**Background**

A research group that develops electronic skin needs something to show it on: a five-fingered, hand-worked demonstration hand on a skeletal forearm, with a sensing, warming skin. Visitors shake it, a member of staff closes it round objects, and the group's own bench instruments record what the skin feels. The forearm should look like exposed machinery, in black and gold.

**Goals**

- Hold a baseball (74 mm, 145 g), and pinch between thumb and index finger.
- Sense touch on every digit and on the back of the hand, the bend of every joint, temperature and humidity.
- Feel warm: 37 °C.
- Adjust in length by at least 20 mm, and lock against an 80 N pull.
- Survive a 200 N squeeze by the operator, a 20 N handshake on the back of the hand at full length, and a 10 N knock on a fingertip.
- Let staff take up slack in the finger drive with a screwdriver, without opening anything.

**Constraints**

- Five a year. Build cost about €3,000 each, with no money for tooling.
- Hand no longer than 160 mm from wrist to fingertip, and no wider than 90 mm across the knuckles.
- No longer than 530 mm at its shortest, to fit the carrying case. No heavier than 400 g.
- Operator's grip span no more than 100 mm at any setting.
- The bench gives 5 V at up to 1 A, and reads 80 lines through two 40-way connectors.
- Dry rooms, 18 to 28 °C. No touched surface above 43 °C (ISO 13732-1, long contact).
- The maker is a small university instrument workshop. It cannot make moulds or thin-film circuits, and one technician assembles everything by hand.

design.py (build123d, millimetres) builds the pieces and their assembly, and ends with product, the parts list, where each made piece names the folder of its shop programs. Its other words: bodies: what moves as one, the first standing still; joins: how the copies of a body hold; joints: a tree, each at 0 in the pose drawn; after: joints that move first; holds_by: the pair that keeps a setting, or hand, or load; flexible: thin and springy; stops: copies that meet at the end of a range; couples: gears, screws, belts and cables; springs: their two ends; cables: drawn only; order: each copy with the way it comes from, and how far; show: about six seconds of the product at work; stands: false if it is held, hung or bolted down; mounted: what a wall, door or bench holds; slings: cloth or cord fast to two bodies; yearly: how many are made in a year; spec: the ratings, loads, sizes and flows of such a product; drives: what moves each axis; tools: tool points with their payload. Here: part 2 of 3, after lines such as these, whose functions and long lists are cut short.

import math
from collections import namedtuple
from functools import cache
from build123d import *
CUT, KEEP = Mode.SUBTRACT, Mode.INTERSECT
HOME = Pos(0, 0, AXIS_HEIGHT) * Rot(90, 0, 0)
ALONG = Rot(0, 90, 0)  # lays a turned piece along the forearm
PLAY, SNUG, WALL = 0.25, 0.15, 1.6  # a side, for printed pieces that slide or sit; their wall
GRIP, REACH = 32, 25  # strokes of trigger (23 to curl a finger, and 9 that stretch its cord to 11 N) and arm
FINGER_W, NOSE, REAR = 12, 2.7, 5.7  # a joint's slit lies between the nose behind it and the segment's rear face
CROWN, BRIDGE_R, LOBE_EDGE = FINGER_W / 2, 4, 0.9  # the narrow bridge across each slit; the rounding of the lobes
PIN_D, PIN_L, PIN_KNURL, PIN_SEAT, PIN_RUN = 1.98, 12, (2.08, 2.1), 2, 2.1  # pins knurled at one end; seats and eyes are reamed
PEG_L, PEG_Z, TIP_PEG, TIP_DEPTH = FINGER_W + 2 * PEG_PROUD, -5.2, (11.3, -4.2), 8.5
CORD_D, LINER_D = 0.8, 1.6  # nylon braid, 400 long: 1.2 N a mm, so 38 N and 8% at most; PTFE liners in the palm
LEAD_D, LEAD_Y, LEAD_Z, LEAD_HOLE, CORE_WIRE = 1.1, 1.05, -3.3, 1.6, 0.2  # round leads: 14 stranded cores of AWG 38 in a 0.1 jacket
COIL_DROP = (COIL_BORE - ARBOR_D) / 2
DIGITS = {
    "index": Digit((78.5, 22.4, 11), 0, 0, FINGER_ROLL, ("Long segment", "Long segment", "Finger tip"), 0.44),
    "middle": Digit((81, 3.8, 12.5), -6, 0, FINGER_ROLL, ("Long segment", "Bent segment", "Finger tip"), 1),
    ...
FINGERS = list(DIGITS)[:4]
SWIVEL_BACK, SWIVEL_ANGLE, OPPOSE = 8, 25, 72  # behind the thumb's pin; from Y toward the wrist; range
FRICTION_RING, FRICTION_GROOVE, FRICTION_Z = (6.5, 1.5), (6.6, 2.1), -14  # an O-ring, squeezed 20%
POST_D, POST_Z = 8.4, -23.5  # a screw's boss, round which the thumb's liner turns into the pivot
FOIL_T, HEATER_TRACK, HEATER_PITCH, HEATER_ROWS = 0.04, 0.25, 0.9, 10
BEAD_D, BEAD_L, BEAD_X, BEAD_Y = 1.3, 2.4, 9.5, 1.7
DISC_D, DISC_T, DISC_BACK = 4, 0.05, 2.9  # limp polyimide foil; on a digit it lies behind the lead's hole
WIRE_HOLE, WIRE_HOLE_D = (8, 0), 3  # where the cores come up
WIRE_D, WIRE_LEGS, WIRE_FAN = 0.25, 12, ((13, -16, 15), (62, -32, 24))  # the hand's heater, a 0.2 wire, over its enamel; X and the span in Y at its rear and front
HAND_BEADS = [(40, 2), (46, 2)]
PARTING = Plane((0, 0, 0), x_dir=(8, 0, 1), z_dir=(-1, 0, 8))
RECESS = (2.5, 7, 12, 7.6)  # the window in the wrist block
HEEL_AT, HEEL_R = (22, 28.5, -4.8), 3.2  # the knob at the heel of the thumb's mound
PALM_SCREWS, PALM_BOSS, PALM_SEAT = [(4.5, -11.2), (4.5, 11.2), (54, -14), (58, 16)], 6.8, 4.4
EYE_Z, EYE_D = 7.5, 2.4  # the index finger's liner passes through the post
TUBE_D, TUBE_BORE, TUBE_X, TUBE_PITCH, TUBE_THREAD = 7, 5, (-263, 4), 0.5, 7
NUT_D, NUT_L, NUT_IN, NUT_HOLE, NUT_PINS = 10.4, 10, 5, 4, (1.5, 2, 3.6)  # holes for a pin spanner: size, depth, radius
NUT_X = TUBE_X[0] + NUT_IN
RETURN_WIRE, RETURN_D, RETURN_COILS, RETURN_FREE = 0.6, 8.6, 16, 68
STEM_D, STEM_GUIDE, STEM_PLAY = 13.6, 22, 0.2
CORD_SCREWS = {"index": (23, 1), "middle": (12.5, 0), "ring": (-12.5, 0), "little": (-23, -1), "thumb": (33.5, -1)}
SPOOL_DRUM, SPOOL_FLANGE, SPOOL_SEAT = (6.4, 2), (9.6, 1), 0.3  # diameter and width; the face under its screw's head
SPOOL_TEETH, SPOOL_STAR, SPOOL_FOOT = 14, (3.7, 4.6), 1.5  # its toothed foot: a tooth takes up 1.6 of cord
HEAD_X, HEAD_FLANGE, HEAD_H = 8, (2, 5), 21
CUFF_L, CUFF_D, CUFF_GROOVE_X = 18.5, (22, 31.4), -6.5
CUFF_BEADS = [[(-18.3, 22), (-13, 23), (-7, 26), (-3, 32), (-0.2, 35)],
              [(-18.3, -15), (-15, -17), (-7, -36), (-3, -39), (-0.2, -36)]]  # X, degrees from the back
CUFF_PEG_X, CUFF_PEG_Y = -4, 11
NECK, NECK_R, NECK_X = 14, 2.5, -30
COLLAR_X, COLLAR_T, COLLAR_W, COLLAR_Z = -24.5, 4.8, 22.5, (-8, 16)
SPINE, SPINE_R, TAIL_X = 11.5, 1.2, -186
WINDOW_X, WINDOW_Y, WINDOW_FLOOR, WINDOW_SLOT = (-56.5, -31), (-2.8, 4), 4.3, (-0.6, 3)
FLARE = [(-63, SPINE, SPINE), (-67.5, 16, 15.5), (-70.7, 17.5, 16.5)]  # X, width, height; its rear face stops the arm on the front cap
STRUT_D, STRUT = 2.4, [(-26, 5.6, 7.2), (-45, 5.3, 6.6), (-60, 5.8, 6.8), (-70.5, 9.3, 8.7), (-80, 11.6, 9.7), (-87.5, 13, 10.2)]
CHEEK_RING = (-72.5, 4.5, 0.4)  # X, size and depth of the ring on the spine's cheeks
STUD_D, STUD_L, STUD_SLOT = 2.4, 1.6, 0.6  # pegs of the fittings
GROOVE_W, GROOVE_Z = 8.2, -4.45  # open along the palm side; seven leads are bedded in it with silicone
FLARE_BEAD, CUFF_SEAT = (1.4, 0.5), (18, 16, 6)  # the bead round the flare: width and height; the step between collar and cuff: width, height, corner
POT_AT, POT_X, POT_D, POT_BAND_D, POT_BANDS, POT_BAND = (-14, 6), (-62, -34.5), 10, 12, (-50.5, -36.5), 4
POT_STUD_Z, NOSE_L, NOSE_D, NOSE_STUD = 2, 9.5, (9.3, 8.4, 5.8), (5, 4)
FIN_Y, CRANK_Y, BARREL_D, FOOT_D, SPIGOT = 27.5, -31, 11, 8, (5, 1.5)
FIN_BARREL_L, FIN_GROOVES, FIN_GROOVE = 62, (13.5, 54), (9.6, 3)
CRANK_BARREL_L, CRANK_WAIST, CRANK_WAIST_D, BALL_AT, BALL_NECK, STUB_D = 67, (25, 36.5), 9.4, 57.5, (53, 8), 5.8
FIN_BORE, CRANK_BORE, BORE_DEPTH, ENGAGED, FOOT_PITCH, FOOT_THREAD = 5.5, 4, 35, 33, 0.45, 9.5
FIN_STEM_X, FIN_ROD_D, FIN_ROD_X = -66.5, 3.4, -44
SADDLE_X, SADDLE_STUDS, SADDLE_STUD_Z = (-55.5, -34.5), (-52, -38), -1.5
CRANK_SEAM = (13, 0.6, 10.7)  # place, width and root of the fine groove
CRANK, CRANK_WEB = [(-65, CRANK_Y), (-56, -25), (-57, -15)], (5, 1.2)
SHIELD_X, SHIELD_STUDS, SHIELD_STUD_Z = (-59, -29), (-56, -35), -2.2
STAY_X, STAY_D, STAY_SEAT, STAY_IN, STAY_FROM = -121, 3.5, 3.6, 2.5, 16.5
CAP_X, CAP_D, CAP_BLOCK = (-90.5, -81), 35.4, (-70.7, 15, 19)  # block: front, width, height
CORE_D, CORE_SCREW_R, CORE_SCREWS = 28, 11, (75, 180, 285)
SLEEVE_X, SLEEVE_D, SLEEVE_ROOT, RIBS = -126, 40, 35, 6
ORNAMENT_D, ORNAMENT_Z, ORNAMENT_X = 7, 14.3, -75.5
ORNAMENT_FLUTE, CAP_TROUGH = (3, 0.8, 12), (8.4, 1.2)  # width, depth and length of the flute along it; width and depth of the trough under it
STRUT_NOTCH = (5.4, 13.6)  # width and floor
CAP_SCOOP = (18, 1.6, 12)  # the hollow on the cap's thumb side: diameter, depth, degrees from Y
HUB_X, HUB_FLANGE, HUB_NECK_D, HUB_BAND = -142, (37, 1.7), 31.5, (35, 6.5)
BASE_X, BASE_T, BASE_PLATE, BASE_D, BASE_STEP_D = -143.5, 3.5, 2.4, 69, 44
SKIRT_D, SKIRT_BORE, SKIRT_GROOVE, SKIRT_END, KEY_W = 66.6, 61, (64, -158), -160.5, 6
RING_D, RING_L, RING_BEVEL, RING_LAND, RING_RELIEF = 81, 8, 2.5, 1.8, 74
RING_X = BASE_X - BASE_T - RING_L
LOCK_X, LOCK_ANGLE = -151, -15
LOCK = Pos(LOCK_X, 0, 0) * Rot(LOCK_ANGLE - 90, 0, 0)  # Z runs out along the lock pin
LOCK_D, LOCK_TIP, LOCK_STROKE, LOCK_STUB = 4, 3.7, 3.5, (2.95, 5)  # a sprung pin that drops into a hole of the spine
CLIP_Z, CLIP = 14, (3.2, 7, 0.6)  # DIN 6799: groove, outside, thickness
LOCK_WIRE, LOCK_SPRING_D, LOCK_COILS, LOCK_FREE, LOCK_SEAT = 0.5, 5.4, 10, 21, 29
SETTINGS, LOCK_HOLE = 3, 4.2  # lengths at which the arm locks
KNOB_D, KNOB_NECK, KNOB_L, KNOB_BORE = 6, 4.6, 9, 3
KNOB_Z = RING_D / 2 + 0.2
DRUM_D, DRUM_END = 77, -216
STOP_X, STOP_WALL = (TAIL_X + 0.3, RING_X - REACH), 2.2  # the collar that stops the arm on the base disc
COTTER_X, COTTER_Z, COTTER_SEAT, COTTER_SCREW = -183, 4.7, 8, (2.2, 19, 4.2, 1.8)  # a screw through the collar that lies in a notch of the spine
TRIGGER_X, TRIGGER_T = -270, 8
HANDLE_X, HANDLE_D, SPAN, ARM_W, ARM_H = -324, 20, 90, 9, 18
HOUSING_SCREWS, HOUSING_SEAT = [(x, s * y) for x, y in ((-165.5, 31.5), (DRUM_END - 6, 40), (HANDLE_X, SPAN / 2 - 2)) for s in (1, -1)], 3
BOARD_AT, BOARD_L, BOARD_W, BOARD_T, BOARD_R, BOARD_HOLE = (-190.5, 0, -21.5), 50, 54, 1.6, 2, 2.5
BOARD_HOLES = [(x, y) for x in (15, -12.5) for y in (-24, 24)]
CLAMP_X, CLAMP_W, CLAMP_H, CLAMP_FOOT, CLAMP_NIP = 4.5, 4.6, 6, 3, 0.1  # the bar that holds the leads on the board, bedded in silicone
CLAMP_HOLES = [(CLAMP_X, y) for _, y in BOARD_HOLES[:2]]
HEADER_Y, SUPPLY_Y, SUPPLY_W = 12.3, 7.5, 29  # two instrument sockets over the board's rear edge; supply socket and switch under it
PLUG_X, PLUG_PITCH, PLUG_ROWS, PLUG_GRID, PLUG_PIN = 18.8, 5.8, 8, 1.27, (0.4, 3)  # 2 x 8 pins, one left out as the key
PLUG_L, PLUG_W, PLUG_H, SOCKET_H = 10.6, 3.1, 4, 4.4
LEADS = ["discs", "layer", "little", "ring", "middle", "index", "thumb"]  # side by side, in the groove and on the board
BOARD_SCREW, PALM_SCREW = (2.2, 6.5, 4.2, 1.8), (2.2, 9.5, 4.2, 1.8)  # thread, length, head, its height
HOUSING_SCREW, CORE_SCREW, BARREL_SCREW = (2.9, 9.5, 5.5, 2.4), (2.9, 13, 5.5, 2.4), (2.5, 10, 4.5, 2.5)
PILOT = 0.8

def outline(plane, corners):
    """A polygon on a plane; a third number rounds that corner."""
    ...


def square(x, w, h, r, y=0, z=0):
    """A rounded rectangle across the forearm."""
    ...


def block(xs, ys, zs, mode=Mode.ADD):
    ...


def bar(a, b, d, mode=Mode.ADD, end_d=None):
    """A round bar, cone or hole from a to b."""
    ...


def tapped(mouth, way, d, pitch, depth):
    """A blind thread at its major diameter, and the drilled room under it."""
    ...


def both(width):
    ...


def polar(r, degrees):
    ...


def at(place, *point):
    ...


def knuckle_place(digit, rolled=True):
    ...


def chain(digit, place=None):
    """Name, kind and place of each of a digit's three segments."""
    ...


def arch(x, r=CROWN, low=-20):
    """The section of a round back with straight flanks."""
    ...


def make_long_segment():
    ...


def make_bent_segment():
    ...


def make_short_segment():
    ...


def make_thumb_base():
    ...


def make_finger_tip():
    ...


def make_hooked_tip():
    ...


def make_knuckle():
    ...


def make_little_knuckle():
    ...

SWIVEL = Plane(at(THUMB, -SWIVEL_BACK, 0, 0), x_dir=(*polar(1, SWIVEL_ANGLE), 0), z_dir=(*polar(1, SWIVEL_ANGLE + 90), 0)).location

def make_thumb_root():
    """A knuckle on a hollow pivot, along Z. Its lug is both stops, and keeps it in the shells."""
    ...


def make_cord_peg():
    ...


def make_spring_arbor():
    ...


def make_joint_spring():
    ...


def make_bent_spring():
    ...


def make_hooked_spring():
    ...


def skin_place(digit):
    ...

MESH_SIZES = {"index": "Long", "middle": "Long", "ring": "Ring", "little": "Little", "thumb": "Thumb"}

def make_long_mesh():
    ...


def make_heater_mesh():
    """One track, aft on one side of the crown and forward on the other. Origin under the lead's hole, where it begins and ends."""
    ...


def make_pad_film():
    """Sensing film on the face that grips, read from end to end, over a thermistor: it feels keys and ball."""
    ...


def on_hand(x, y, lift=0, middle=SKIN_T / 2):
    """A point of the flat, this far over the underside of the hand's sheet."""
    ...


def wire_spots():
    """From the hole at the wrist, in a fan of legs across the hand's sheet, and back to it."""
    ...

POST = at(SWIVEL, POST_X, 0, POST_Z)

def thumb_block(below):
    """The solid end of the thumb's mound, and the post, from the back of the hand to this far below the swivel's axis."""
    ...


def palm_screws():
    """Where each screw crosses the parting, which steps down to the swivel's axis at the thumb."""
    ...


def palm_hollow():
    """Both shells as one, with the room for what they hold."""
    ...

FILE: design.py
@cache
def screw_way(seat, screw):
    """Counterbore and clearance under a joint face at Z = 0, pilot hole over it."""
    d, length, head, _ = screw
    pilot, tip = round(PILOT * d, 1) / 2, length - seat + 1
    with BuildPart() as part:
        revolve(outline(Plane.XZ, [(0, -50), (head / 2 + PLAY, -50), (head / 2 + PLAY, -seat), (d / 2 + 0.15, -seat), (d / 2 + 0.15, 0.25),
                                   (pilot, 0.6), (pilot, tip), (0, tip)]), Axis.Z)
    return part.part


@cache
def palm_side():
    """All that is the palm shell's: below the parting, and below the swivel's axis at the thumb."""
    with BuildPart() as part:
        extrude(outline(PARTING, [(-10, -60), (100, -60), (100, 70), (-10, 70)]), 50, dir=(0, 0, -1))
        add(thumb_block(0), mode=CUT)
    return part.part


def lead_ways():
    """Where the cores and the thermistors come up to the skin."""
    with BuildPart() as part:
        for spot in (WIRE_HOLE, *HAND_BEADS):
            bar(on_hand(*spot) - (0, 0, 5), on_hand(*spot), WIRE_HOLE_D if spot is WIRE_HOLE else LEAD_HOLE)
    return part.part


EYE_WAY = Vector(*polar(1, SWIVEL_ANGLE))
EYE = Vector(POST.X, POST.Y, EYE_Z)


def make_back_shell():
    with BuildPart() as part:
        add(palm_hollow())
        with BuildPart(mode=CUT):
            add(palm_side())
            for way in (1, -1):
                bar(EYE, EYE + EYE_WAY * way * (POST_D / 2 + 0.5), EYE_D, end_d=EYE_D + 0.8)
            add(lead_ways())
            block(RECESS[:2], (RECESS[2], 20), (RECESS[3], 20))
    return part.part


def make_palm_shell():
    with BuildPart() as part:
        add(palm_hollow())
        add(palm_side(), mode=KEEP)
        with Locations(HEEL_AT):
            Sphere(HEEL_R)
    return part.part


# ---------------------------------------------------------------- grip
SPRING_X = TAIL_X - STEM_GUIDE
TUBE_L = TUBE_X[1] - TUBE_X[0]


def make_core_tube():
    """The spine's backbone and the trigger's guide; along Z from its threaded end."""
    with BuildPart() as part:
        bar((0, 0, 0), (0, 0, TUBE_L), TUBE_D)
        chamfer(part.edges().filter_by(GeomType.CIRCLE), 0.3)
        Hole(TUBE_BORE / 2)
    return part.part


def make_tube_nut():
    """Seat of the return spring and stop of the trigger; along Z from the face that they meet."""
    with BuildPart() as part:
        bar((0, 0, 0), (0, 0, NUT_L), NUT_D)
        chamfer(part.edges().sort_by(Axis.Z)[-1], 0.3)
        tapped((0, 0, 0), (0, 0, 1), TUBE_D, TUBE_PITCH, NUT_IN + 1)
        Hole(NUT_HOLE / 2)
        bar((0, 0, NUT_L), (0, 0, NUT_L - 0.5), NUT_HOLE + 1, CUT, NUT_HOLE)
        for side in (1, -1):
            bar((side * NUT_PINS[2], 0, NUT_L), (side * NUT_PINS[2], 0, NUT_L - NUT_PINS[1]), NUT_PINS[0], CUT)
    return part.part


def coil(d, wire, length):
    with BuildPart() as part:
        bar((0, 0, 0), (0, 0, length), d)
        Hole(d / 2 - wire)
    return part.part


def make_return_spring():
    return coil(RETURN_D, RETURN_WIRE, SPRING_X - NUT_X)


def spool_star(plane, grow=0):
    return outline(plane, [polar(SPOOL_STAR[k % 2] + grow, 180 * k / SPOOL_TEETH) for k in range(2 * SPOOL_TEETH)])


def make_cord_spool():
    """Anchor and tensioner of a cord, which is knotted behind the slot and wound on the drum. Its toothed foot is set round a tooth at a time.
    Along Z from the trigger's rear face."""
    (drum, wide), (flange, thick), (d, _, head, _) = SPOOL_DRUM, SPOOL_FLANGE, BOARD_SCREW
    with BuildPart() as part:
        extrude(spool_star(Plane.XY), -SPOOL_FOOT)
        revolve(outline(Plane.XZ, [(0, 0), (drum / 2, 0), (drum / 2, wide), (flange / 2, wide), (flange / 2, wide + thick, 0.4), (0, wide + thick)]), Axis.Z)
        bar((0, 0, SPOOL_SEAT), (0, 0, wide + thick), head + 2 * PLAY, CUT)
        Hole(d / 2 + SNUG)
        block((drum / 2 + 0.1, flange), both(CORD_D + 0.1), (wide, wide + thick), CUT)
    return part.part


def spool_side(digit):
    """1 if a cord runs off its spool on the side of the back, -1 on the palm's."""
    return math.copysign(1, CORD_SCREWS[digit][1])


def make_trigger():
    """Origin at the stem's end, which stops on the spine's tail. Its rear face has a toothed seat for the spool of each cord."""
    front, high = TRIGGER_X - TAIL_X, STEM_D / 2 + 1
    rear, stop = front - TRIGGER_T, NUT_X + GRIP - TAIL_X
    with BuildPart() as part:
        bar((0, 0, 0), (front - 2, 0, 0), STEM_D)
        chamfer(part.edges().sort_by(Axis.X)[-1], 0.6)
        half = [(front + 3, SPAN / 2 - 1, 1.5), (front, SPAN / 4, 20), (front + 4, STEM_D / 2 - 1)]
        plan = [(rear, 1 - SPAN / 2, 1.5), (rear, SPAN / 2 - 1, 1.5), *half, *[(x, -y, *r) for x, y, *r in half[::-1]]]
        with BuildPart() as finger_bar:
            extrude(outline(Plane.XY, plan), high, both=True)
            fillet(finger_bar.edges().filter_by(Plane.XY), 1.4)
        block((rear + 1.5, front - 0.5), both(SPAN + 7), both(4))  # tongues that run in the handle's arms
        block((rear, front - WALL - 0.5), (-30, 5 - SPAN / 2), both(2 * (high - 2)), CUT)
        guide, pocket, bore = TUBE_D / 2 + STEM_PLAY, RETURN_D / 2 + 0.3, NUT_D / 2 + STEM_PLAY
        inside = [(0, 0), (0, guide + 0.4), (-0.4, guide), (-STEM_GUIDE, guide), (-STEM_GUIDE, pocket), (stop, pocket), (stop, bore),
                  (rear + 0.1, bore, 1.2), (rear - 0.1, high), (rear - 0.1, 0)]
        revolve(outline(Plane.XY, inside), Axis.X, mode=CUT)
        for y, z in CORD_SCREWS.values():
            bar((rear, y, z), (rear + BOARD_SCREW[1] + 0.5, y, z), round(PILOT * BOARD_SCREW[0], 1), CUT)
            extrude(spool_star(Plane((rear, y, z), x_dir=(0, 0, 1), z_dir=(1, 0, 0)), PLAY), SPOOL_FOOT, mode=CUT)
    return part.part


# ---------------------------------------------------------------- wrist and spine
def cuff_r(x):
    return (CUFF_D[1] + (CUFF_D[1] - CUFF_D[0]) * x / CUFF_L) / 2


def cuff(side):
    with BuildPart() as part:
        g, end = CUFF_GROOVE_X, -SNUG
        skin = [(-CUFF_L, 0), (-CUFF_L, cuff_r(-CUFF_L), 0.6), (g - 0.4, cuff_r(g - 0.4)), (g, cuff_r(g) - 0.4), (g + 0.4, cuff_r(g + 0.4)),
                (end, cuff_r(end)), (end, 0)]
        revolve(outline(Plane.XY, skin), Axis.X)
        a, b = WALL - CUFF_L, end - WALL
        bar((a, 0, 0), (b, 0, 0), 2 * (cuff_r(a) - WALL), CUT, 2 * (cuff_r(b) - WALL))
        for s in (1, -1):
            block((CUFF_PEG_X - 2.5, b + 0.5), (s * 8, s * 13), both(7))
        extrude(square(-CUFF_L - 1, NECK + 2 * SNUG, NECK + 2 * SNUG, NECK_R), CUFF_L + 2, mode=CUT)
        split(bisect_by=Plane.XY, keep=Keep.TOP if side > 0 else Keep.BOTTOM)
        for s in (1, -1):
            peg = (CUFF_PEG_X, s * CUFF_PEG_Y)
            if side < 0:
                stud((*peg, 0), (0, 0, 1))
            elif s > 0:
                bar((*peg, 0), (*peg, 2.5), STUD_D + 2 * SNUG, CUT)
            else:
                extrude(stud_slot(Plane((*peg, 0), x_dir=(0, 1, 0), z_dir=(0, 0, 1))), 2.5, mode=CUT)
        for bead in CUFF_BEADS * (side > 0):
            path = Edge.make_spline([(x, *polar(cuff_r(x) - 0.25, a)[::-1]) for x, a in bead]).trim(0.01, 0.985)
            with BuildSketch(Plane(path @ 0, z_dir=path % 0)):
                Circle(0.7)
            sweep(path=path)
    return part.part


def stud(foot, way):
    """A locating peg with its lead-in."""
    foot, way = Vector(foot), Vector(way)
    bar(foot, foot + way * (STUD_L - 0.4), STUD_D)
    bar(foot + way * (STUD_L - 0.4), foot + way * STUD_L, STUD_D, end_d=STUD_D - 0.8)


def stud_slot(plane):
    """The second peg of a pair goes into a slot along the line between them."""
    with BuildSketch(plane) as sketch:
        SlotCenterToCenter(STUD_SLOT, STUD_D + 2 * SNUG)
    return sketch.sketch


def make_back_cuff():
    return cuff(1)


def make_palm_cuff():
    return cuff(-1)


def strut_path():
    return Edge.make_spline(STRUT)


def spine_ways():
    """All that is hollow in the spine: the tube's bore and its flared mouth, the leads' groove, the window, the holes for pegs and lock, a notch."""
    with BuildPart() as part:
        r, mouth = TUBE_D / 2 + SNUG, TUBE_BORE / 2 - 0.1
        side = [(TAIL_X, 0), (TAIL_X, r + 0.4), (TAIL_X + 0.4, r), (TUBE_X[1], r), (TUBE_X[1], mouth), (TUBE_X[1] + 2, mouth, 4),
                (HEAD_X, mouth + 1.6), (HEAD_X, 0)]
        revolve(outline(Plane.XY, side), Axis.X)
        block((TAIL_X, HEAD_X), both(GROOVE_W), (GROOVE_Z, -HEAD_H))
        with BuildSketch(Plane((sum(WINDOW_X) / 2, sum(WINDOW_Y) / 2, WINDOW_FLOOR))):
            RectangleRounded(WINDOW_X[1] - WINDOW_X[0], WINDOW_Y[1] - WINDOW_Y[0], 2.5)
        extrude(amount=NECK)
        block((WINDOW_X[0] + 1, WINDOW_X[1] - 1), WINDOW_SLOT, (0, NECK))
        for xs, side, z in ((SADDLE_STUDS, 1, SADDLE_STUD_Z), (SHIELD_STUDS, -1, SHIELD_STUD_Z), (POT_BANDS, -1, POT_STUD_Z)):
            bar((xs[0], 0, z), (xs[0], side * NECK, z), STUD_D + 2 * SNUG)
            extrude(stud_slot(Plane((xs[1], 0, z), x_dir=(1, 0, 0), z_dir=(0, side, 0))), NECK)
        for k in range(SETTINGS):
            hole = Pos(-k * REACH / (SETTINGS - 1), 0, 0) * LOCK
            bar(at(hole, 0, 0, 0), at(hole, 0, 0, SPINE), LOCK_HOLE)
            face = SPINE / 2 / math.cos(math.radians(LOCK_ANGLE))
            bar(at(hole, 0, 0, face - 0.4), at(hole, 0, 0, face + 1), LOCK_HOLE - 0.1, end_d=LOCK_HOLE + 2)
        bar((COTTER_X, -SPINE, COTTER_Z), (COTTER_X, SPINE, COTTER_Z), COTTER_SCREW[0] + 0.2)
        block([COTTER_X + x for x in both(COTTER_SCREW[0] + 0.2)], both(2 * SPINE), (COTTER_Z, SPINE))
    return part.part


def make_spine():
    with BuildPart() as part:
        extrude(square(TAIL_X, SPINE, SPINE, SPINE_R), NECK_X - TAIL_X)
        chamfer(part.edges().group_by(Axis.X)[0], 0.5)
        loft([square(NECK_X - 3, SPINE, SPINE, SPINE_R), square(NECK_X, NECK, NECK, NECK_R)])
        extrude(square(NECK_X, NECK, NECK, NECK_R), HEAD_X - NECK_X)
        extrude(square(HEAD_FLANGE[0], NECK, HEAD_H, 1), HEAD_FLANGE[1] - HEAD_FLANGE[0])
        with BuildPart() as collar:
            extrude(square(COLLAR_X, COLLAR_W, COLLAR_Z[1] - COLLAR_Z[0], 4.5, z=sum(COLLAR_Z) / 2), COLLAR_T)
            fillet(collar.edges().filter_by(Plane.YZ), 2.1)
        with Locations((COLLAR_X + 0.5, 9, 5)):
            Sphere(2.1)
        extrude(square(COLLAR_X + COLLAR_T / 2, *CUFF_SEAT, z=0.5), -CUFF_L - SNUG - COLLAR_X - COLLAR_T / 2)
        loft([square(x, w, h, SPINE_R) for x, w, h in FLARE], ruled=True)
        with BuildPart() as bead:
            (x, w, h), (wide, high) = FLARE[1], FLARE_BEAD
            extrude(square(x - wide / 2, w + 2 * high, h + 2 * high, SPINE_R + high), wide)
            fillet(bead.edges().filter_by(Plane.YZ), high)
        for side in (1, -1):  # cheeks that close over the front cap's block
            inner, (x, w, h) = CAP_BLOCK[1] / 2 + PLAY, FLARE[-1]
            extrude(outline(Plane.XY, [(x + 1.5, side * (inner - 0.5)), (x, side * inner), (CAP_X[1] + PLAY, side * inner),
                                       (CAP_X[1] + PLAY, side * (inner + 3), 0.8), (x, side * (w / 2 + 0.2))]), h / 2 - 0.2, both=True)
            ring_x, ring_d, ring_depth = CHEEK_RING
            with BuildPart(mode=CUT):
                bar((ring_x, side * (w / 2 + 0.5 - ring_depth), 0), (ring_x, side * w, 0), ring_d)
                bar((ring_x, 0, 0), (ring_x, side * w, 0), ring_d - 1.6, CUT)
        add(spine_ways(), mode=CUT)
        with BuildSketch(Plane(STRUT[0], z_dir=strut_path() % 0)):
            Circle(STRUT_D / 2)
        sweep(path=strut_path())
        bar((COLLAR_X + 1, *STRUT[0][1:]), (NECK_X - 2.5, *STRUT[0][1:]), STRUT_D + 1)
        with Locations(STRUT[-1]):
            Sphere(STRUT_D - 0.2)
    return part.part


def make_small_cylinder():
    """Origin on its axis, at the wrist's X."""
    (x0, x1), r, band = POT_X, POT_D / 2, POT_BAND_D / 2
    a, b = POT_BANDS[0] - POT_BAND / 2, POT_BANDS[0] + POT_BAND / 2
    with BuildPart() as part:
        side = [(x0, 0), (x0, 1.7, 1), (x0 + 5, 3), (a, r), (a, band, 0.6), (b, band, 0.6), (b, r), (x1 - POT_BAND, r), (x1 - POT_BAND, band, 0.6),
                (x1, band, 0.6), (x1, 0)]
        revolve(outline(Plane.XY, side), Axis.X)
        face, z = -SPINE / 2 - POT_AT[0], POT_STUD_Z - POT_AT[1]
        for x in POT_BANDS:
            block((x - 1.9, x + 1.9), (0, face), (z - 1.6, z + 3.6))
            stud((x, face, z), (0, 1, 0))
        bar((x1, 0, 0), (b - 2, 0, 0), NOSE_STUD[0] + 2 * SNUG, CUT)
    return part.part


NOSE_SIDE = [(0, -NOSE_STUD[1]), (NOSE_STUD[0] / 2 - 0.4, -NOSE_STUD[1]), (NOSE_STUD[0] / 2, 0.4 - NOSE_STUD[1]), (NOSE_STUD[0] / 2, 0),
             (NOSE_D[0] / 2, 0), (NOSE_D[0] / 2, 2),
             (NOSE_D[1] / 2, 2.5), (NOSE_D[2] / 2, NOSE_L - 0.5), (NOSE_D[2] / 2 - 0.5, NOSE_L), (0, NOSE_L)]


def make_cylinder_nose():
    with BuildPart() as part:
        revolve(outline(Plane.XZ, NOSE_SIDE), Axis.Z)
    return part.part


# ---------------------------------------------------------------- side rods
FOOT_SIDE = [(0, -SPIGOT[1]), (SPIGOT[0] / 2 - 0.3, -SPIGOT[1]), (SPIGOT[0] / 2, 0.3 - SPIGOT[1]), (SPIGOT[0] / 2, 0), (FOOT_D / 2, 0), (BARREL_D / 2, 4)]


def waist(z0, z1, d):
    """A sunk band with 45 degree flanks."""
    step = (BARREL_D - d) / 2
    return [(BARREL_D / 2, z0), (d / 2, z0 + step), (d / 2, z1 - step), (BARREL_D / 2, z1)]


FIN_RINGS = [waist(z - FIN_GROOVE[1] / 2, z + FIN_GROOVE[1] / 2, FIN_GROOVE[0]) for z in FIN_GROOVES]
FIN_BARREL_SIDE = [*FOOT_SIDE, *[p for ring in FIN_RINGS for p in ring], (BARREL_D / 2, FIN_BARREL_L - 0.6), (BARREL_D / 2 - 0.6, FIN_BARREL_L),
                   (0, FIN_BARREL_L)]
BALL_ENDS = [(d / 2, BALL_AT + way * math.sqrt(BARREL_D ** 2 - d ** 2) / 2) for d, way in ((BALL_NECK[1], -1), (STUB_D, 1))]
CRANK_RING = waist(CRANK_SEAM[0] - CRANK_SEAM[1] / 2, CRANK_SEAM[0] + CRANK_SEAM[1] / 2, CRANK_SEAM[2])
CRANK_BARREL_SIDE = [*FOOT_SIDE, *CRANK_RING, *waist(*CRANK_WAIST, CRANK_WAIST_D), (BARREL_D / 2, BALL_NECK[0] - 1.5), (BALL_NECK[1] / 2, BALL_NECK[0]),
                     *BALL_ENDS, (STUB_D / 2, CRANK_BARREL_L - 0.3), (STUB_D / 2 - 0.3, CRANK_BARREL_L), (0, CRANK_BARREL_L)]

def barrel(side, bore, ball=False):
    """Along Z from its foot; the stay's hole looks toward +Y."""
    length = side[-1][1]
    with BuildPart() as part:
        revolve(outline(Plane.XZ, side), Axis.Z)
        if ball:
            with Locations((0, 0, BALL_AT)):
                Sphere(BARREL_D / 2)
        bar((0, 0, length), (0, 0, length - BORE_DEPTH), bore, CUT)
        bar((0, 0, length), (0, 0, length - 0.3), bore + 0.6, CUT, bore)
        tapped((0, 0, -SPIGOT[1]), (0, 0, 1), BARREL_SCREW[0], FOOT_PITCH, FOOT_THREAD)
        bar((0, BARREL_D, STAY_X - BASE_X), (0, BARREL_D / 2 - STAY_IN, STAY_X - BASE_X), STAY_SEAT, CUT)
    return part.part


def make_fin_barrel():
    return barrel(FIN_BARREL_SIDE, FIN_BORE)


def make_crank_barrel():
    return barrel(CRANK_BARREL_SIDE, CRANK_BORE, ball=True)


def stay_length(y):
    return abs(y) - BARREL_D / 2 + STAY_IN - STAY_FROM


def stay(y):
    with BuildPart() as part:
        bar((0, 0, 0), (0, 0, stay_length(y)), STAY_D)
    return part.part


def make_fin_stay():
    return stay(FIN_Y)


def make_crank_stay():
    return stay(CRANK_Y)


def piston_stem(y, mouth, front, bore):
    d = bore - 0.4
    bar((mouth - ENGAGED + 0.6, y, 0), (front, y, 0), d)
    bar((mouth - ENGAGED, y, 0), (mouth - ENGAGED + 0.6, y, 0), d - 1.2, end_d=d)
    return d


def make_fin_piston():
    face = SPINE / 2
    with BuildPart() as part:
        piston_stem(FIN_Y, BASE_X + FIN_BARREL_L, FIN_STEM_X, FIN_BORE)
        bar((FIN_STEM_X, FIN_Y, 0), (FIN_ROD_X, FIN_Y, 0), FIN_ROD_D)
        fillet(part.edges().sort_by(Axis.X)[-1], 0.6)
        with BuildSketch():
            with BuildLine():
                Polyline((-63.5, 23.5), (-63.5, FIN_Y), (-48.8, FIN_Y), (-48.8, 24))
                ThreePointArc((-48.8, 24), (-47.3, 17.2), (-42, 12))
                Line((-42, 12), (-53.5, 12))
                ThreePointArc((-53.5, 12), (-57.2, 18.6), (-63.5, 23.5))
            make_face()
        extrude(amount=WALL / 2, both=True)
        half = [(face, 4.8), (face + 1.6, 4.8, 0.8), (face + 3.6, 1.4), (12.5, 1.4, 0.5)]
        extrude(outline(Plane.YZ.offset(SADDLE_X[0]), [*half, *[(y, -z, *r) for y, z, *r in half[::-1]]]), SADDLE_X[1] - SADDLE_X[0], dir=(1, 0, 0))
        for x in SADDLE_STUDS:
            stud((x, face, SADDLE_STUD_Z), (0, -1, 0))
    return part.part


def make_crank_piston():
    with BuildPart() as part:
        d = piston_stem(CRANK_Y, BASE_X + CRANK_BARREL_L, CRANK[0][0] - 4, CRANK_BORE)
        with BuildLine() as path:
            FilletPolyline((CRANK[0][0] - 4, CRANK_Y), *CRANK, radius=2.5)
        with BuildSketch(Plane.YZ.offset(CRANK[0][0] - 4)):
            with Locations((CRANK_Y, 0)):
                Circle(d / 2)
        sweep(path=path.line)
        with BuildSketch():  # the flat web along the rod
            with BuildLine():
                Polyline((BASE_X + CRANK_BARREL_L + 0.5, CRANK_Y), *CRANK)
                offset(amount=CRANK_WEB[0] / 2, kind=Kind.INTERSECTION)
            make_face()
            split(bisect_by=Plane.YZ.offset(BASE_X + CRANK_BARREL_L + 0.5))
            split(bisect_by=Plane.XZ.offset(-CRANK[-1][1]))
        extrude(amount=CRANK_WEB[1] / 2, both=True)
        shield = [(-15.6, 0, 0.5), (-15.6, -5, 8), (-13.6, -11, 0.6), (-12, -10.5, 0.6), (-13.8, -5, 8), (-13.8, 0, 0.5)]
        extrude(outline(Plane.YZ.offset(SHIELD_X[0]), shield), SHIELD_X[1] - SHIELD_X[0], dir=(1, 0, 0))
        for x in SHIELD_STUDS:
            bar((x, -14.5, SHIELD_STUD_Z), (x, -SPINE / 2, SHIELD_STUD_Z), 3.8)
            stud((x, -SPINE / 2, SHIELD_STUD_Z), (0, 1, 0))
    return part.part


# ---------------------------------------------------------------- cap, sleeve, hub and base
def core_key(gap=0, mode=Mode.ADD):
    block((HUB_X - gap, CAP_X[0] + gap), both(3 + 2 * gap), (-CORE_D / 2 - 0.6 - gap, 1 - CORE_D / 2), mode)


def make_front_cap():
    """The cap, and the core on which sleeve and hub are stacked."""
    front, w, h = CAP_BLOCK
    with BuildPart() as part:
        r = CORE_D / 2
        revolve(outline(Plane.XY, [(HUB_X, r - WALL), (HUB_X, r - 0.5), (HUB_X + 0.5, r), (CAP_X[0], r), (CAP_X[0], CAP_D / 2),
                                   (CAP_X[1], CAP_D / 2, 1), (CAP_X[1], 0), (CAP_X[1] - 2.5, 0), (CAP_X[1] - 2.5, 8), (CAP_X[0] + 2, r - WALL)]), Axis.X)
        with BuildPart() as nose:
            extrude(square(CAP_X[1] - 1, w, h, 1.2), front - CAP_X[1] + 1)
            fillet(nose.edges().group_by(Axis.X)[-1], 0.6)
            with BuildSketch(Plane((CAP_X[1], 0, h / 2))):
                SlotOverall(2 * (front - CAP_X[1] - 1.2), CAP_TROUGH[0])
            extrude(amount=-CAP_TROUGH[1], mode=CUT)
        scoop = polar((CAP_D + CAP_SCOOP[0]) / 2 - CAP_SCOOP[1], CAP_SCOOP[2])
        bar((CAP_X[0], *scoop), (CAP_X[1], *scoop), CAP_SCOOP[0], CUT)
        core_key()
        for a in CORE_SCREWS:
            bar((HUB_X, *polar(CORE_SCREW_R, a)), (HUB_X + 10, *polar(CORE_SCREW_R, a)), 5.6)
            bar((HUB_X, *polar(CORE_SCREW_R, a)), (HUB_X + 11, *polar(CORE_SCREW_R, a)), round(PILOT * CORE_SCREW[0], 1), CUT)
        way = SPINE + 2 * PLAY
        extrude(square(CAP_X[0], way, way, SPINE_R), front - CAP_X[0], mode=CUT)
        loft([square(front - 0.5, way, way, SPINE_R), square(front, way + 0.8, way + 0.8, SPINE_R + 0.4)], mode=CUT)
        extrude(square(CAP_X[0], ORNAMENT_D + 2 * SNUG, 2 * ORNAMENT_D, ORNAMENT_D / 2 + 0.09, z=ORNAMENT_Z + ORNAMENT_D / 2 - SNUG),
                CAP_X[1] - CAP_X[0], mode=CUT)
        with Locations(Rot(math.degrees(math.atan2(STRUT[-1][2], STRUT[-1][1])) - 90, 0, 0)):
            block(CAP_X, both(STRUT_NOTCH[0]), (STRUT_NOTCH[1], CAP_D), CUT)
    return part.part


def make_ribbed_sleeve():
    pitch = (CAP_X[0] - SLEEVE_X) / RIBS
    bore = CORE_D / 2 + SNUG
    with BuildPart() as part:
        ribs = [p for k in range(RIBS) for x in [SLEEVE_X + (k + 0.5) * pitch]
                for p in ((x - 2.5, SLEEVE_ROOT / 2), (x - 2.1, SLEEVE_D / 2, 1.8), (x + 2.1, SLEEVE_D / 2, 1.8), (x + 2.5, SLEEVE_ROOT / 2))]
        inside = [(CAP_X[0], bore), (CAP_X[0] - 3, bore), (CAP_X[0] - 5, SLEEVE_ROOT / 2 - WALL), (SLEEVE_X + 4, SLEEVE_ROOT / 2 - WALL),
                  (SLEEVE_X + 2, bore), (SLEEVE_X, bore)]
        revolve(outline(Plane.XY, [(SLEEVE_X, SLEEVE_ROOT / 2), *ribs, (CAP_X[0], SLEEVE_ROOT / 2), *inside]), Axis.X)
        core_key(SNUG, CUT)
        bar((STAY_X, -SLEEVE_D, 0), (STAY_X, SLEEVE_D, 0), STAY_D + 4 * PLAY, CUT)
    return part.part


def make_ball_stub():
    """The ornament that lies in the front cap's groove; origin at its ball."""
    with BuildPart() as part:
        bar((CAP_X[0] - ORNAMENT_X, 0, 0), (0, 0, 0), ORNAMENT_D)
        Sphere(ORNAMENT_D / 2 + 0.5)
        wide, deep, long = ORNAMENT_FLUTE
        with BuildSketch(Plane((-long / 2 - 1, 0, ORNAMENT_D / 2 - deep))):
            SlotOverall(long, wide)
        extrude(amount=ORNAMENT_D, mode=CUT)
    return part.part


def make_rear_hub():
    bore, band = CORE_D / 2 + SNUG, SLEEVE_X - HUB_BAND[1]
    with BuildPart() as part:
        side = [(HUB_X, bore), (HUB_X, HUB_FLANGE[0] / 2), (HUB_X + HUB_FLANGE[1], HUB_FLANGE[0] / 2, 0.5),
                (HUB_X + HUB_FLANGE[1] + 0.8, HUB_NECK_D / 2, 1.5), (band, HUB_NECK_D / 2, 0.8), (band, HUB_BAND[0] / 2, 0.5),
                (SLEEVE_X, HUB_BAND[0] / 2), (SLEEVE_X, bore + 0.5), (SLEEVE_X - 0.5, bore)]
        revolve(outline(Plane.XY, side), Axis.X)
        for way in (1, -1):
            block((HUB_X, HUB_X + 3), both(15), (way * (HUB_NECK_D / 2 + 1), way * HUB_FLANGE[0]), CUT)
            extrude(outline(Plane.XZ, [(HUB_X, way * (bore + 1)), (HUB_X, way * 19.5), (band + 0.5, way * HUB_BAND[0] / 2),
                                       (band + 0.5, way * (bore + 1))]), 0.6, both=True)
        core_key(SNUG, CUT)
    return part.part


def make_base_disc():
    back, r = BASE_X - BASE_T, SKIRT_D / 2
    with BuildPart() as part:
        plate, guide = BASE_X - BASE_PLATE, SPINE + 2 * PLAY
        side = [(HUB_X, 0), (HUB_X, BASE_STEP_D / 2 - 1), (BASE_X, BASE_STEP_D / 2), (BASE_X, BASE_D / 2, 0.8), (back, BASE_D / 2), (back, r),
                (RING_X, r), (RING_X, SKIRT_GROOVE[0] / 2),
                (SKIRT_GROOVE[1], SKIRT_GROOVE[0] / 2), (SKIRT_GROOVE[1], r), (SKIRT_END + 0.6, r), (SKIRT_END, r - 0.6), (SKIRT_END, SKIRT_BORE / 2),
                (RING_X + 2, SKIRT_BORE / 2), (RING_X + 3, r - WALL), (plate, r - WALL), (plate, 0)]
        revolve(outline(Plane.XY, side), Axis.X)
        extrude(square(RING_X, guide + 2 * WALL, guide + 2 * WALL, SPINE_R + WALL), plate - RING_X)
        slots = [(CLIP[1] + 0.6, CLIP_Z, CLIP_Z + CLIP[2] + LOCK_STROKE), (LOCK_SPRING_D + 0.4, CLIP_Z, LOCK_SEAT)]  # open to the rear
        with BuildPart(mode=Mode.PRIVATE) as boss:
            xs = (RING_X - LOCK_X, plate - LOCK_X + 0.5)
            block(xs, both(slots[0][0] + 2 * WALL), (CLIP_Z - WALL, slots[0][2] + WALL))
            block(xs, both(slots[1][0] + 2 * WALL), (SPINE / 2 - 1, SKIRT_BORE / 2 + 1))
        add(LOCK * boss.part)
        with BuildPart(mode=Mode.PRIVATE) as room:
            bar((0, 0, 0), (0, 0, r + 1), LOCK_D + 0.4)
            for wide, z0, z1 in slots:
                bar((0, 0, z0), (0, 0, z1), wide)
                block((0, xs[0]), both(wide), (z0, z1))
        add(LOCK * room.part, mode=CUT)
        extrude(square(RING_X, guide, guide, SPINE_R), HUB_X - RING_X, mode=CUT)
        loft([square(HUB_X - 0.6, guide, guide, SPINE_R), square(HUB_X, guide + 1.2, guide + 1.2, SPINE_R + 0.6)], mode=CUT)
        for way in (1, -1):  # buttresses between hub and barrels
            extrude(outline(Plane.XY, [(BASE_X, way * 19), (HUB_X + 6, way * 19, 1), (HUB_X + 4, way * 21.5, 1), (BASE_X, way * 21.5)]), 4, both=True)
        for y in (FIN_Y, CRANK_Y):
            bar((BASE_X - 1, y, 0), (back, y, 0), 5.8 if y < 0 else 8)
            bar((BASE_X, y, 0), (BASE_X - SPIGOT[1] - 0.2, y, 0), SPIGOT[0] + 2 * SNUG, CUT)
            bar((BASE_X, y, 0), (back, y, 0), BARREL_SCREW[0] + 0.3, CUT)
        block((back, SKIRT_END), (-SKIRT_D, CRANK_Y + 4), both(KEY_W), CUT)
        for way in (1, -1):  # slots for the housing's keys
            block((RING_X, SKIRT_END), both(KEY_W), (way * (SKIRT_BORE / 2 - 2), way * r), CUT)
        for a in CORE_SCREWS:
            bar((HUB_X, *polar(CORE_SCREW_R, a)), (BASE_X - BASE_PLATE, *polar(CORE_SCREW_R, a)), CORE_SCREW[0] + 0.3, CUT)
    return part.part


RING_BORE = SKIRT_D + 2 * SNUG
RING_OUTSIDE = [(RING_D / 2 - 0.5, 0), (RING_D / 2, 0.5), (RING_D / 2, RING_L - RING_BEVEL), (RING_D / 2 - RING_BEVEL, RING_L)]
RING_INSIDE = [(RING_BORE / 2 + 0.3, RING_L), (RING_BORE / 2, RING_L - 0.3), (RING_BORE / 2, RING_L - RING_LAND), (RING_RELIEF / 2, RING_L - RING_LAND),
               (RING_RELIEF / 2, 0)]


def make_base_ring():
    """Along Z from its rear face; the lock pin's hole looks toward +Y."""
    with BuildPart() as part:
        revolve(outline(Plane.XZ, RING_OUTSIDE + RING_INSIDE), Axis.Z)
        bar((0, 0, LOCK_X - RING_X), (0, RING_D, LOCK_X - RING_X), LOCK_HOLE, CUT)
    return part.part


KNOB_BALL_Z = KNOB_L - KNOB_D / 2
LOCK_L = KNOB_Z - LOCK_TIP
LOCK_GROOVE = (CLIP_Z - LOCK_TIP, CLIP_Z - LOCK_TIP + CLIP[2] + 0.05)
LOCK_NOSE = [(LOCK_D / 2 - 0.4, 0), (LOCK_D / 2, 0.4)]
LOCK_TAIL = [(LOCK_D / 2, LOCK_L), (LOCK_STUB[0] / 2, LOCK_L), (LOCK_STUB[0] / 2, LOCK_L + LOCK_STUB[1] - 0.3),
             (LOCK_STUB[0] / 2 - 0.3, LOCK_L + LOCK_STUB[1])]


def make_lock_knob():
    with BuildPart() as part:
        bar((0, 0, 0), (0, 0, KNOB_BALL_Z), KNOB_NECK)
        with Locations((0, 0, KNOB_BALL_Z)):
            Sphere(KNOB_D / 2)
        bar((0, 0, 0), (0, 0, LOCK_STUB[1] + 0.5), KNOB_BORE, CUT)
    return part.part


def make_lock_pin():
    """Along Z from its tip."""
    (a, b), r = LOCK_GROOVE, LOCK_D / 2
    with BuildPart() as part:
        side = [(0, 0), *LOCK_NOSE, (r, a), (CLIP[0] / 2, a), (CLIP[0] / 2, b), (r, b), *LOCK_TAIL, (0, LOCK_TAIL[-1][1])]
        revolve(outline(Plane.XZ, side), Axis.Z)
    return part.part


def make_lock_spring():
    return coil(LOCK_SPRING_D, LOCK_WIRE, LOCK_SEAT - CLIP_Z - CLIP[2])


# ---------------------------------------------------------------- housing
def handle_plan(inset):
    """The frame round the operator's hand: its outer line, and its window."""
    out, inner = SPAN / 2 + ARM_W - inset, SPAN / 2 + inset
    mirrored = lambda half: [*half, *[(x, -y, *r) for x, y, *r in half[::-1]]]
    return (mirrored([(DRUM_END + 14, DRUM_D / 2 - 5.5 - inset), (DRUM_END - 16, out, 30), (HANDLE_X - HANDLE_D / 2 + 2 + inset, out, 14 - inset)]),
            mirrored([(DRUM_END + inset, SPAN / 2 - 17 + inset, 6), (DRUM_END - 20, inner, 14), (HANDLE_X + HANDLE_D / 2 - 2 - inset, inner, 5)]))


def housing_body(inset):
    with BuildPart() as part:
        out, window = handle_plan(inset)
        extrude(outline(Plane.XY, out), ARM_H / 2 - inset, both=True)
        extrude(outline(Plane.XY, window), ARM_H, both=True, mode=CUT)
        fillet(part.edges().filter_by(Plane.XY).filter_by(lambda e: e.center().X < DRUM_END + 13), 3.5 - inset)
        r, end = HANDLE_D / 2 - inset, SPAN / 2 + 2 - inset
        revolve(outline(Plane.XY, [(HANDLE_X, -end), (HANDLE_X + r - 1.5, -end, 3), (HANDLE_X + r, 0, 200), (HANDLE_X + r - 1.5, end, 3),
                                   (HANDLE_X, end)]), Axis((HANDLE_X, 0, 0), (0, 1, 0)))
        front = RING_X - SNUG + inset
        revolve(outline(Plane.XY, [(front, 0), (front, DRUM_D / 2 - inset), (DRUM_END + inset, DRUM_D / 2 - inset, 4 - inset), (DRUM_END + inset, 0)]), Axis.X)
    return part.part


@cache
def housing():
    with BuildPart() as room:
        add(housing_body(WALL))
        with BuildPart(mode=CUT):
            bar((RING_X + 2, 0, 0), (SKIRT_GROOVE[1] + SNUG, 0, 0), DRUM_D)
            for x, y in HOUSING_SCREWS:
                bar((x, y, -40), (x, y, 1.5), 8.4)
                bar((x, y, 1.5), (x, y, 40), 6.6)
            for x, y in BOARD_HOLES + CLAMP_HOLES:
                bar((BOARD_AT[0] + x, y, -40), (BOARD_AT[0] + x, y, BOARD_AT[2]), 5)
    with BuildPart() as part:
        add(housing_body(0))
        add(room.part, mode=CUT)
        with BuildPart(mode=CUT):
            bar((RING_X + 1, 0, 0), (SKIRT_GROOVE[1] - 0.1, 0, 0), SKIRT_GROOVE[0] + 2 * SNUG)
            for way in (1, -1):  # keys in the base disc's skirt
                block((RING_X + 2, SKIRT_GROOVE[1] - 1), both(KEY_W - 2 * SNUG), (way * SKIRT_BORE / 2, way * SKIRT_D), CUT)
            bar((DRUM_END + 3, 0, 0), (DRUM_END - 1, 0, 0), STEM_D + 0.6)
            block((TRIGGER_X - TRIGGER_T - GRIP, TRIGGER_X + REACH + 1), both(SPAN + 8), both(4 + 2 * PLAY))
            add([Pos(x, y, 0) * screw_way(HOUSING_SEAT, HOUSING_SCREW) for x, y in HOUSING_SCREWS])
    return part.part


def make_back_housing():
    with BuildPart() as part:
        add(housing())
        split(bisect_by=Plane.XY, keep=Keep.TOP)
    return part.part


def make_palm_housing():
    top = BOARD_AT[2] + BOARD_T
    with BuildPart() as part:
        add(housing())
        split(bisect_by=Plane.XY, keep=Keep.BOTTOM)
        with BuildPart(mode=CUT):
            for x, y in BOARD_HOLES + CLAMP_HOLES:
                bar((BOARD_AT[0] + x, y, BOARD_AT[2]), (BOARD_AT[0] + x, y, top - BOARD_SCREW[1] - 1), round(PILOT * BOARD_SCREW[0], 1))
            block((DRUM_END - 1, DRUM_END + 3), both(BOARD_W + 2 * PLAY), (BOARD_AT[2] - PLAY, top + 8))
            block((DRUM_END - 1, DRUM_END + 3), both(SUPPLY_W), (BOARD_AT[2] - 8, top))
    return part.part


def make_stop_collar():
    """It straddles the spine's tail, and is open below for the leads."""
    (rear, front), seat = STOP_X, SPINE + 2 * SNUG
    d, length, head, _ = COTTER_SCREW
    tip = COTTER_SEAT - length
    with BuildPart() as part:
        extrude(square(rear, 2 * COTTER_SEAT, seat + 2 * STOP_WALL, SPINE_R + 1), front - rear)
        bar((COTTER_X, 0, COTTER_Z), (COTTER_X, tip - 1, COTTER_Z), 5)
        extrude(square(rear, seat, seat, SPINE_R), front - rear, mode=CUT)
        loft([square(front - 0.4, seat, seat, SPINE_R), square(front, seat + 0.8, seat + 0.8, SPINE_R + 0.4)], mode=CUT)
        block(STOP_X, both(GROOVE_W + 1), (0, -SPINE), CUT)
        bar((COTTER_X, COTTER_SEAT, COTTER_Z), (COTTER_X, 0, COTTER_Z), d + 0.2, CUT)
        bar((COTTER_X, 0, COTTER_Z), (COTTER_X, tip - 1, COTTER_Z), round(PILOT * d, 1), CUT)
    return part.part


def make_lead_board():
    with BuildPart() as part:
        with BuildSketch():
            RectangleRounded(BOARD_L, BOARD_W, BOARD_R)
            with Locations(*BOARD_HOLES, *CLAMP_HOLES):
                Circle(BOARD_HOLE / 2, mode=CUT)
        extrude(amount=BOARD_T)
    return part.part


def plug_y(name):
    return (LEADS.index(name) - len(LEADS) // 2) * PLUG_PITCH


def make_lead_clamp():
    """It keeps the pull of the reach slide off the plugs. Origin on the board."""
    y = CLAMP_HOLES[1][1]
    with BuildPart() as part:
        with BuildSketch():
            SlotCenterToCenter(2 * y, CLAMP_W, rotation=90)
            with Locations((0, y), (0, -y)):
                Circle(BOARD_HOLE / 2, mode=CUT)
        extrude(amount=CLAMP_FOOT)
        block(both(CLAMP_W), both(2 * y - CLAMP_W - 1), (0, CLAMP_H))
        for name in LEADS:
            block(both(CLAMP_W), [plug_y(name) + side for side in both(LEAD_D + SNUG)], (0, LEAD_D - CLAMP_NIP), CUT)
    return part.part


# ---------------------------------------------------------------- bought parts
def make_hinge_pin():
    (knurl, long), r = PIN_KNURL, PIN_D / 2
    with BuildPart() as part:
        side = [(0, 0), (r - 0.2, 0), (r, 0.2), (r, PIN_L - long), (knurl / 2, PIN_L - long + 0.2), (knurl / 2, PIN_L), (0, PIN_L)]
        revolve(outline(Plane.XZ, side), Axis.Z)
    return part.part


def tapping_screw(size):
    d, length, head, high = size
    with BuildPart() as part:
        revolve(outline(Plane.XZ, [(0, -length), (0.1 * d, -length), (d / 2, 0.8 * d - length), (d / 2, 0), (head / 2, 0), (head / 2, 0.6 * high),
                                   (head / 3, high), (0, high)]), Axis.Z)
        for w, h in ((head / 2, d / 5), (d / 5, head / 2)):
            block(both(w), both(h), (high / 2, high), CUT)
    return part.part


def make_board_screw():
    return tapping_screw(BOARD_SCREW)


def make_clamp_screw():
    return tapping_screw(PALM_SCREW)


def make_palm_screw():
    return tapping_screw(PALM_SCREW)


def make_cord_screw():
    return tapping_screw(BOARD_SCREW)


def make_cotter_screw():
    return tapping_screw(COTTER_SCREW)


def make_housing_screw():
    return tapping_screw(HOUSING_SCREW)


def make_core_screw():
    return tapping_screw(CORE_SCREW)


def make_barrel_screw():
    d, length, head, high = BARREL_SCREW
    with BuildPart() as part:
        bar((0, 0, -length), (0, 0, 0), d)
        bar((0, 0, 0), (0, 0, high), head)
        with BuildSketch(Plane.XY.offset(high)):
            RegularPolygon(1, 6, major_radius=False)
        extrude(amount=-high / 2, mode=CUT)
    return part.part


def make_lock_clip():
    with BuildPart() as part:
        bar((0, 0, 0), (0, 0, CLIP[2]), CLIP[1])
        Hole(CLIP[0] / 2)
        block((0, CLIP[1]), both(0.85 * CLIP[0]), (0, CLIP[2]), CUT)
    return part.part


def make_friction_ring():
    with BuildPart() as part:
        Torus(sum(FRICTION_RING) / 2, FRICTION_RING[1] / 2)
    return part.part


def make_humidity_disc():
    with BuildPart() as part:
        bar((0, 0, 0), (0, 0, DISC_T), DISC_D)  # two gold spirals between films of polyimide
    return part.part


def make_finger_disc():
    """The same foil, as it lies on a segment's back, over the heater's first row."""
    with BuildPart() as part:
        extrude(arch(-DISC_D, CROWN + FOIL_T + DISC_T), 2 * DISC_D)
        extrude(arch(-DISC_D, CROWN + FOIL_T), 2 * DISC_D, mode=CUT)
        bar((0, 0, 0), (0, 0, FINGER_W), DISC_D, KEEP)
    return part.part


def plug_pins():
    """From the front; the last pin is the key's."""
    return [((PLUG_ROWS - 1 - 2 * row) * PLUG_GRID / 2, y) for row in range(PLUG_ROWS) for y in both(PLUG_GRID)][:-1]


def make_lead_socket():
    with BuildPart() as part:
        block(both(PLUG_L), both(PLUG_W), (0, SOCKET_H))  # its solder tails are left off
        for pin in plug_pins():
            bar((*pin, SOCKET_H), (*pin, SOCKET_H - PLUG_PIN[1] - 0.3), PLUG_PIN[0], CUT)
    return part.part


def make_lead_plug():
    """A lead's cores are soldered into its cups, and potted in its shell together with the jacket."""
    with BuildPart() as part:
        block(both(PLUG_L), both(PLUG_W), (0, PLUG_H))
        chamfer(part.edges().group_by(Axis.Z)[-1], 0.4)
        bar((-PLUG_L / 2, 0, PLUG_H / 2), (2 - PLUG_L / 2, 0, PLUG_H / 2), LEAD_D + 0.1, CUT)
        for pin in plug_pins():
            bar((*pin, 0), (*pin, -PLUG_PIN[1]), PLUG_PIN[0])
    return part.part


def make_thermistor():
    with BuildPart() as part:
        bar((0, 0, -BEAD_L), (0, 0, 0), BEAD_D)
        fillet(part.edges().filter_by(GeomType.CIRCLE), 0.4)
    return part.part


def make_heater_wire():
    spots = wire_spots()
    corners = [spots[0], *[b for a, b, c in zip(spots, spots[1:], spots[2:]) if (b - a).get_angle(c - b) > 1], spots[-1]]
    with BuildPart() as part:  # its bends are drawn as corners
        add([Solid.make_cylinder(WIRE_D / 2, (b - a).length, Plane(a, z_dir=b - a)) for a, b in zip(corners, corners[1:])])
    return part.part


# ---------------------------------------------------------------- assembly
SEGMENTS = [(digit, k, *link) for digit in DIGITS for k, link in enumerate(chain(digit))]
BACKWARD, ACROSS = Rot(0, -90, 0), Rot(-90, 0, 0)
TIPS = ("Finger tip", "Hooked tip")


def segments_of(*names):
    """The places of all segments of these kinds."""
    return [HOME * place for _, _, name, _, place in SEGMENTS if name in names]


def spring_place(rest):
    """Its legs press the coil down on the arbor."""
    half = Rot(0, -rest / 2, 0)
    return half * Pos(0, 0, -COIL_DROP) * half * ACROSS


def springs_of(rest):
    return [HOME * place * spring_place(rest) for *_, kind, place in SEGMENTS if kind.rest == rest]


def skins_of(size):
    return [HOME * skin_place(digit) for digit in DIGITS if MESH_SIZES[digit] == size]


def bead_places():
    """A thermistor under each fingertip's pad, and two under the hand's sheet."""
    return [*(place * Pos(BEAD_X, BEAD_Y, BEAD_L - TIP_DEPTH + 0.05) for place in segments_of(*TIPS)),
            *(HOME * Pos(on_hand(*spot)) for spot in HAND_BEADS)]


ON_BOARD = HOME * Pos(*BOARD_AT) * Pos(0, 0, BOARD_T)
TRIGGER_REAR = TRIGGER_X - TRIGGER_T

if __name__ == "__main__":
    long_segment, bent_segment, short_segment, rolled_knuckle = make_long_segment(), make_bent_segment(), make_short_segment(), make_knuckle()
    finger_tip, hooked_tip, hinge_pin, cord_peg = make_finger_tip(), make_hooked_tip(), make_hinge_pin(), make_cord_peg()
    joint_spring, bent_spring, hooked_spring, spring_arbor = make_joint_spring(), make_bent_spring(), make_hooked_spring(), make_spring_arbor()
    long_mesh, heater_mesh, pad_film = make_long_mesh(), make_heater_mesh(), make_pad_film()
    finger_disc, humidity_disc, thermistor = make_finger_disc(), make_humidity_disc(), make_thermistor()
    board_screw, palm_screw, housing_screw = make_board_screw(), make_palm_screw(), make_housing_screw()
    core_screw, barrel_screw, cord_screw = make_core_screw(), make_barrel_screw(), make_cord_screw()
    cord_spool, lead_socket, lead_plug, clamp_screw = make_cord_spool(), make_lead_socket(), make_lead_plug(), make_clamp_screw()
    assembly = Compound(children=[
        HOME * make_back_housing(),  # Back housing-1
        HOME * make_palm_housing(),  # Palm housing-1
        *[HOME * Pos(x, y, -HOUSING_SEAT) * Rot(180, 0, 0) * housing_screw for x, y in HOUSING_SCREWS],  # Housing screw
        HOME * Pos(*BOARD_AT) * make_lead_board(),  # Lead board-1
        *[ON_BOARD * Pos(x, y, 0) * board_screw for x, y in BOARD_HOLES],  # Board screw
        *[ON_BOARD * Pos(PLUG_X, plug_y(name), 0) * lead_socket for name in LEADS],  # Lead socket
        *[ON_BOARD * Pos(PLUG_X, plug_y(name), SOCKET_H) * lead_plug for name in LEADS],  # Lead plug
        ON_BOARD * Pos(CLAMP_X, 0, 0) * make_lead_clamp(),  # Lead clamp-1
        *[ON_BOARD * Pos(x, y, CLAMP_FOOT) * clamp_screw for x, y in CLAMP_HOLES],  # Clamp screw
        HOME * make_base_disc(),  # Base disc-1
        HOME * Pos(RING_X, 0, 0) * Rot(LOCK_ANGLE, 0, 0) * ALONG * make_base_ring(),  # Base ring-1
        HOME * LOCK * Pos(0, 0, LOCK_TIP) * make_lock_pin(),  # Lock pin-1
        HOME * LOCK * Pos(0, 0, KNOB_Z) * make_lock_knob(),  # Lock knob-1
        HOME * LOCK * Pos(0, 0, CLIP_Z) * make_lock_clip(),  # Lock clip-1
        HOME * LOCK * Pos(0, 0, CLIP_Z + CLIP[2]) * make_lock_spring(),  # Lock spring-1
        HOME * make_rear_hub(),  # Rear hub-1
        HOME * make_ribbed_sleeve(),  # Ribbed sleeve-1
        HOME * make_front_cap(),  # Front cap-1
        HOME * Pos(ORNAMENT_X, 0, ORNAMENT_Z) * make_ball_stub(),  # Ball stub-1
        *[HOME * Pos(BASE_X - BASE_PLATE, *polar(CORE_SCREW_R, a)) * BACKWARD * core_screw for a in CORE_SCREWS],  # Core screw
        HOME * Pos(BASE_X, FIN_Y, 0) * Rot(180, 0, 0) * ALONG * make_fin_barrel(),  # Fin barrel-1
        HOME * Pos(BASE_X, CRANK_Y, 0) * ALONG * make_crank_barrel(),  # Crank barrel-1
        HOME * Pos(STAY_X, STAY_FROM, 0) * ACROSS * make_fin_stay(),  # Fin stay-1
        HOME * Pos(STAY_X, -STAY_FROM, 0) * Rot(90, 0, 0) * make_crank_stay(),  # Crank stay-1
        *[HOME * Pos(BASE_X - BASE_T, y, 0) * BACKWARD * barrel_screw for y in (FIN_Y, CRANK_Y)],  # Barrel screw
        HOME * make_spine(),  # Spine-1
        HOME * Pos(TUBE_X[0], 0, 0) * ALONG * make_core_tube(),  # Core tube-1
        HOME * make_fin_piston(),  # Fin piston-1
        HOME * make_crank_piston(),  # Crank piston-1
        HOME * Pos(0, *POT_AT) * make_small_cylinder(),  # Small cylinder-1
        HOME * Pos(POT_X[1], *POT_AT) * ALONG * make_cylinder_nose(),  # Cylinder nose-1
        HOME * make_back_cuff(),  # Back cuff-1
        HOME * make_palm_cuff(),  # Palm cuff-1
        HOME * make_stop_collar(),  # Stop collar-1
        HOME * Pos(COTTER_X, COTTER_SEAT, COTTER_Z) * ACROSS * make_cotter_screw(),  # Cotter screw-1
        HOME * Pos(TAIL_X, 0, 0) * make_trigger(),  # Trigger-1

        *[HOME * Pos(TRIGGER_REAR, *CORD_SCREWS[digit]) * BACKWARD * Rot(0, 0, 90 + 90 * spool_side(digit)) * cord_spool for digit in DIGITS],  # Cord spool
        *[HOME * Pos(TRIGGER_REAR - SPOOL_SEAT, y, z) * BACKWARD * cord_screw for y, z in CORD_SCREWS.values()],  # Cord screw
        HOME * Pos(NUT_X, 0, 0) * ALONG * make_return_spring(),  # Return spring-1
        HOME * Pos(NUT_X, 0, 0) * BACKWARD * make_tube_nut(),  # Tube nut-1
        HOME * make_back_shell(),  # Back shell-1
        HOME * make_palm_shell(),  # Palm shell-1
        *[HOME * Pos(point - (0, 0, PALM_SEAT)) * Rot(180, 0, 0) * palm_screw for point in palm_screws()],  # Palm screw
        *[HOME * knuckle_place(f) * rolled_knuckle for f in FINGERS[:-1]],  # Knuckle
        HOME * knuckle_place("little") * make_little_knuckle(),  # Little knuckle-1
        HOME * SWIVEL * make_thumb_root(),  # Thumb root-1
        HOME * SWIVEL * Pos(0, 0, FRICTION_Z) * make_friction_ring(),  # Friction ring-1
        *[place * long_segment for place in segments_of("Long segment")],  # Long segment
        *[place * bent_segment for place in segments_of("Bent segment")],  # Bent segment
        *[place * short_segment for place in segments_of("Short segment")],  # Short segment
        segments_of("Thumb base")[0] * make_thumb_base(),  # Thumb base-1
        *[place * finger_tip for place in segments_of("Finger tip")],  # Finger tip
        *[place * hooked_tip for place in segments_of("Hooked tip")],  # Hooked tip
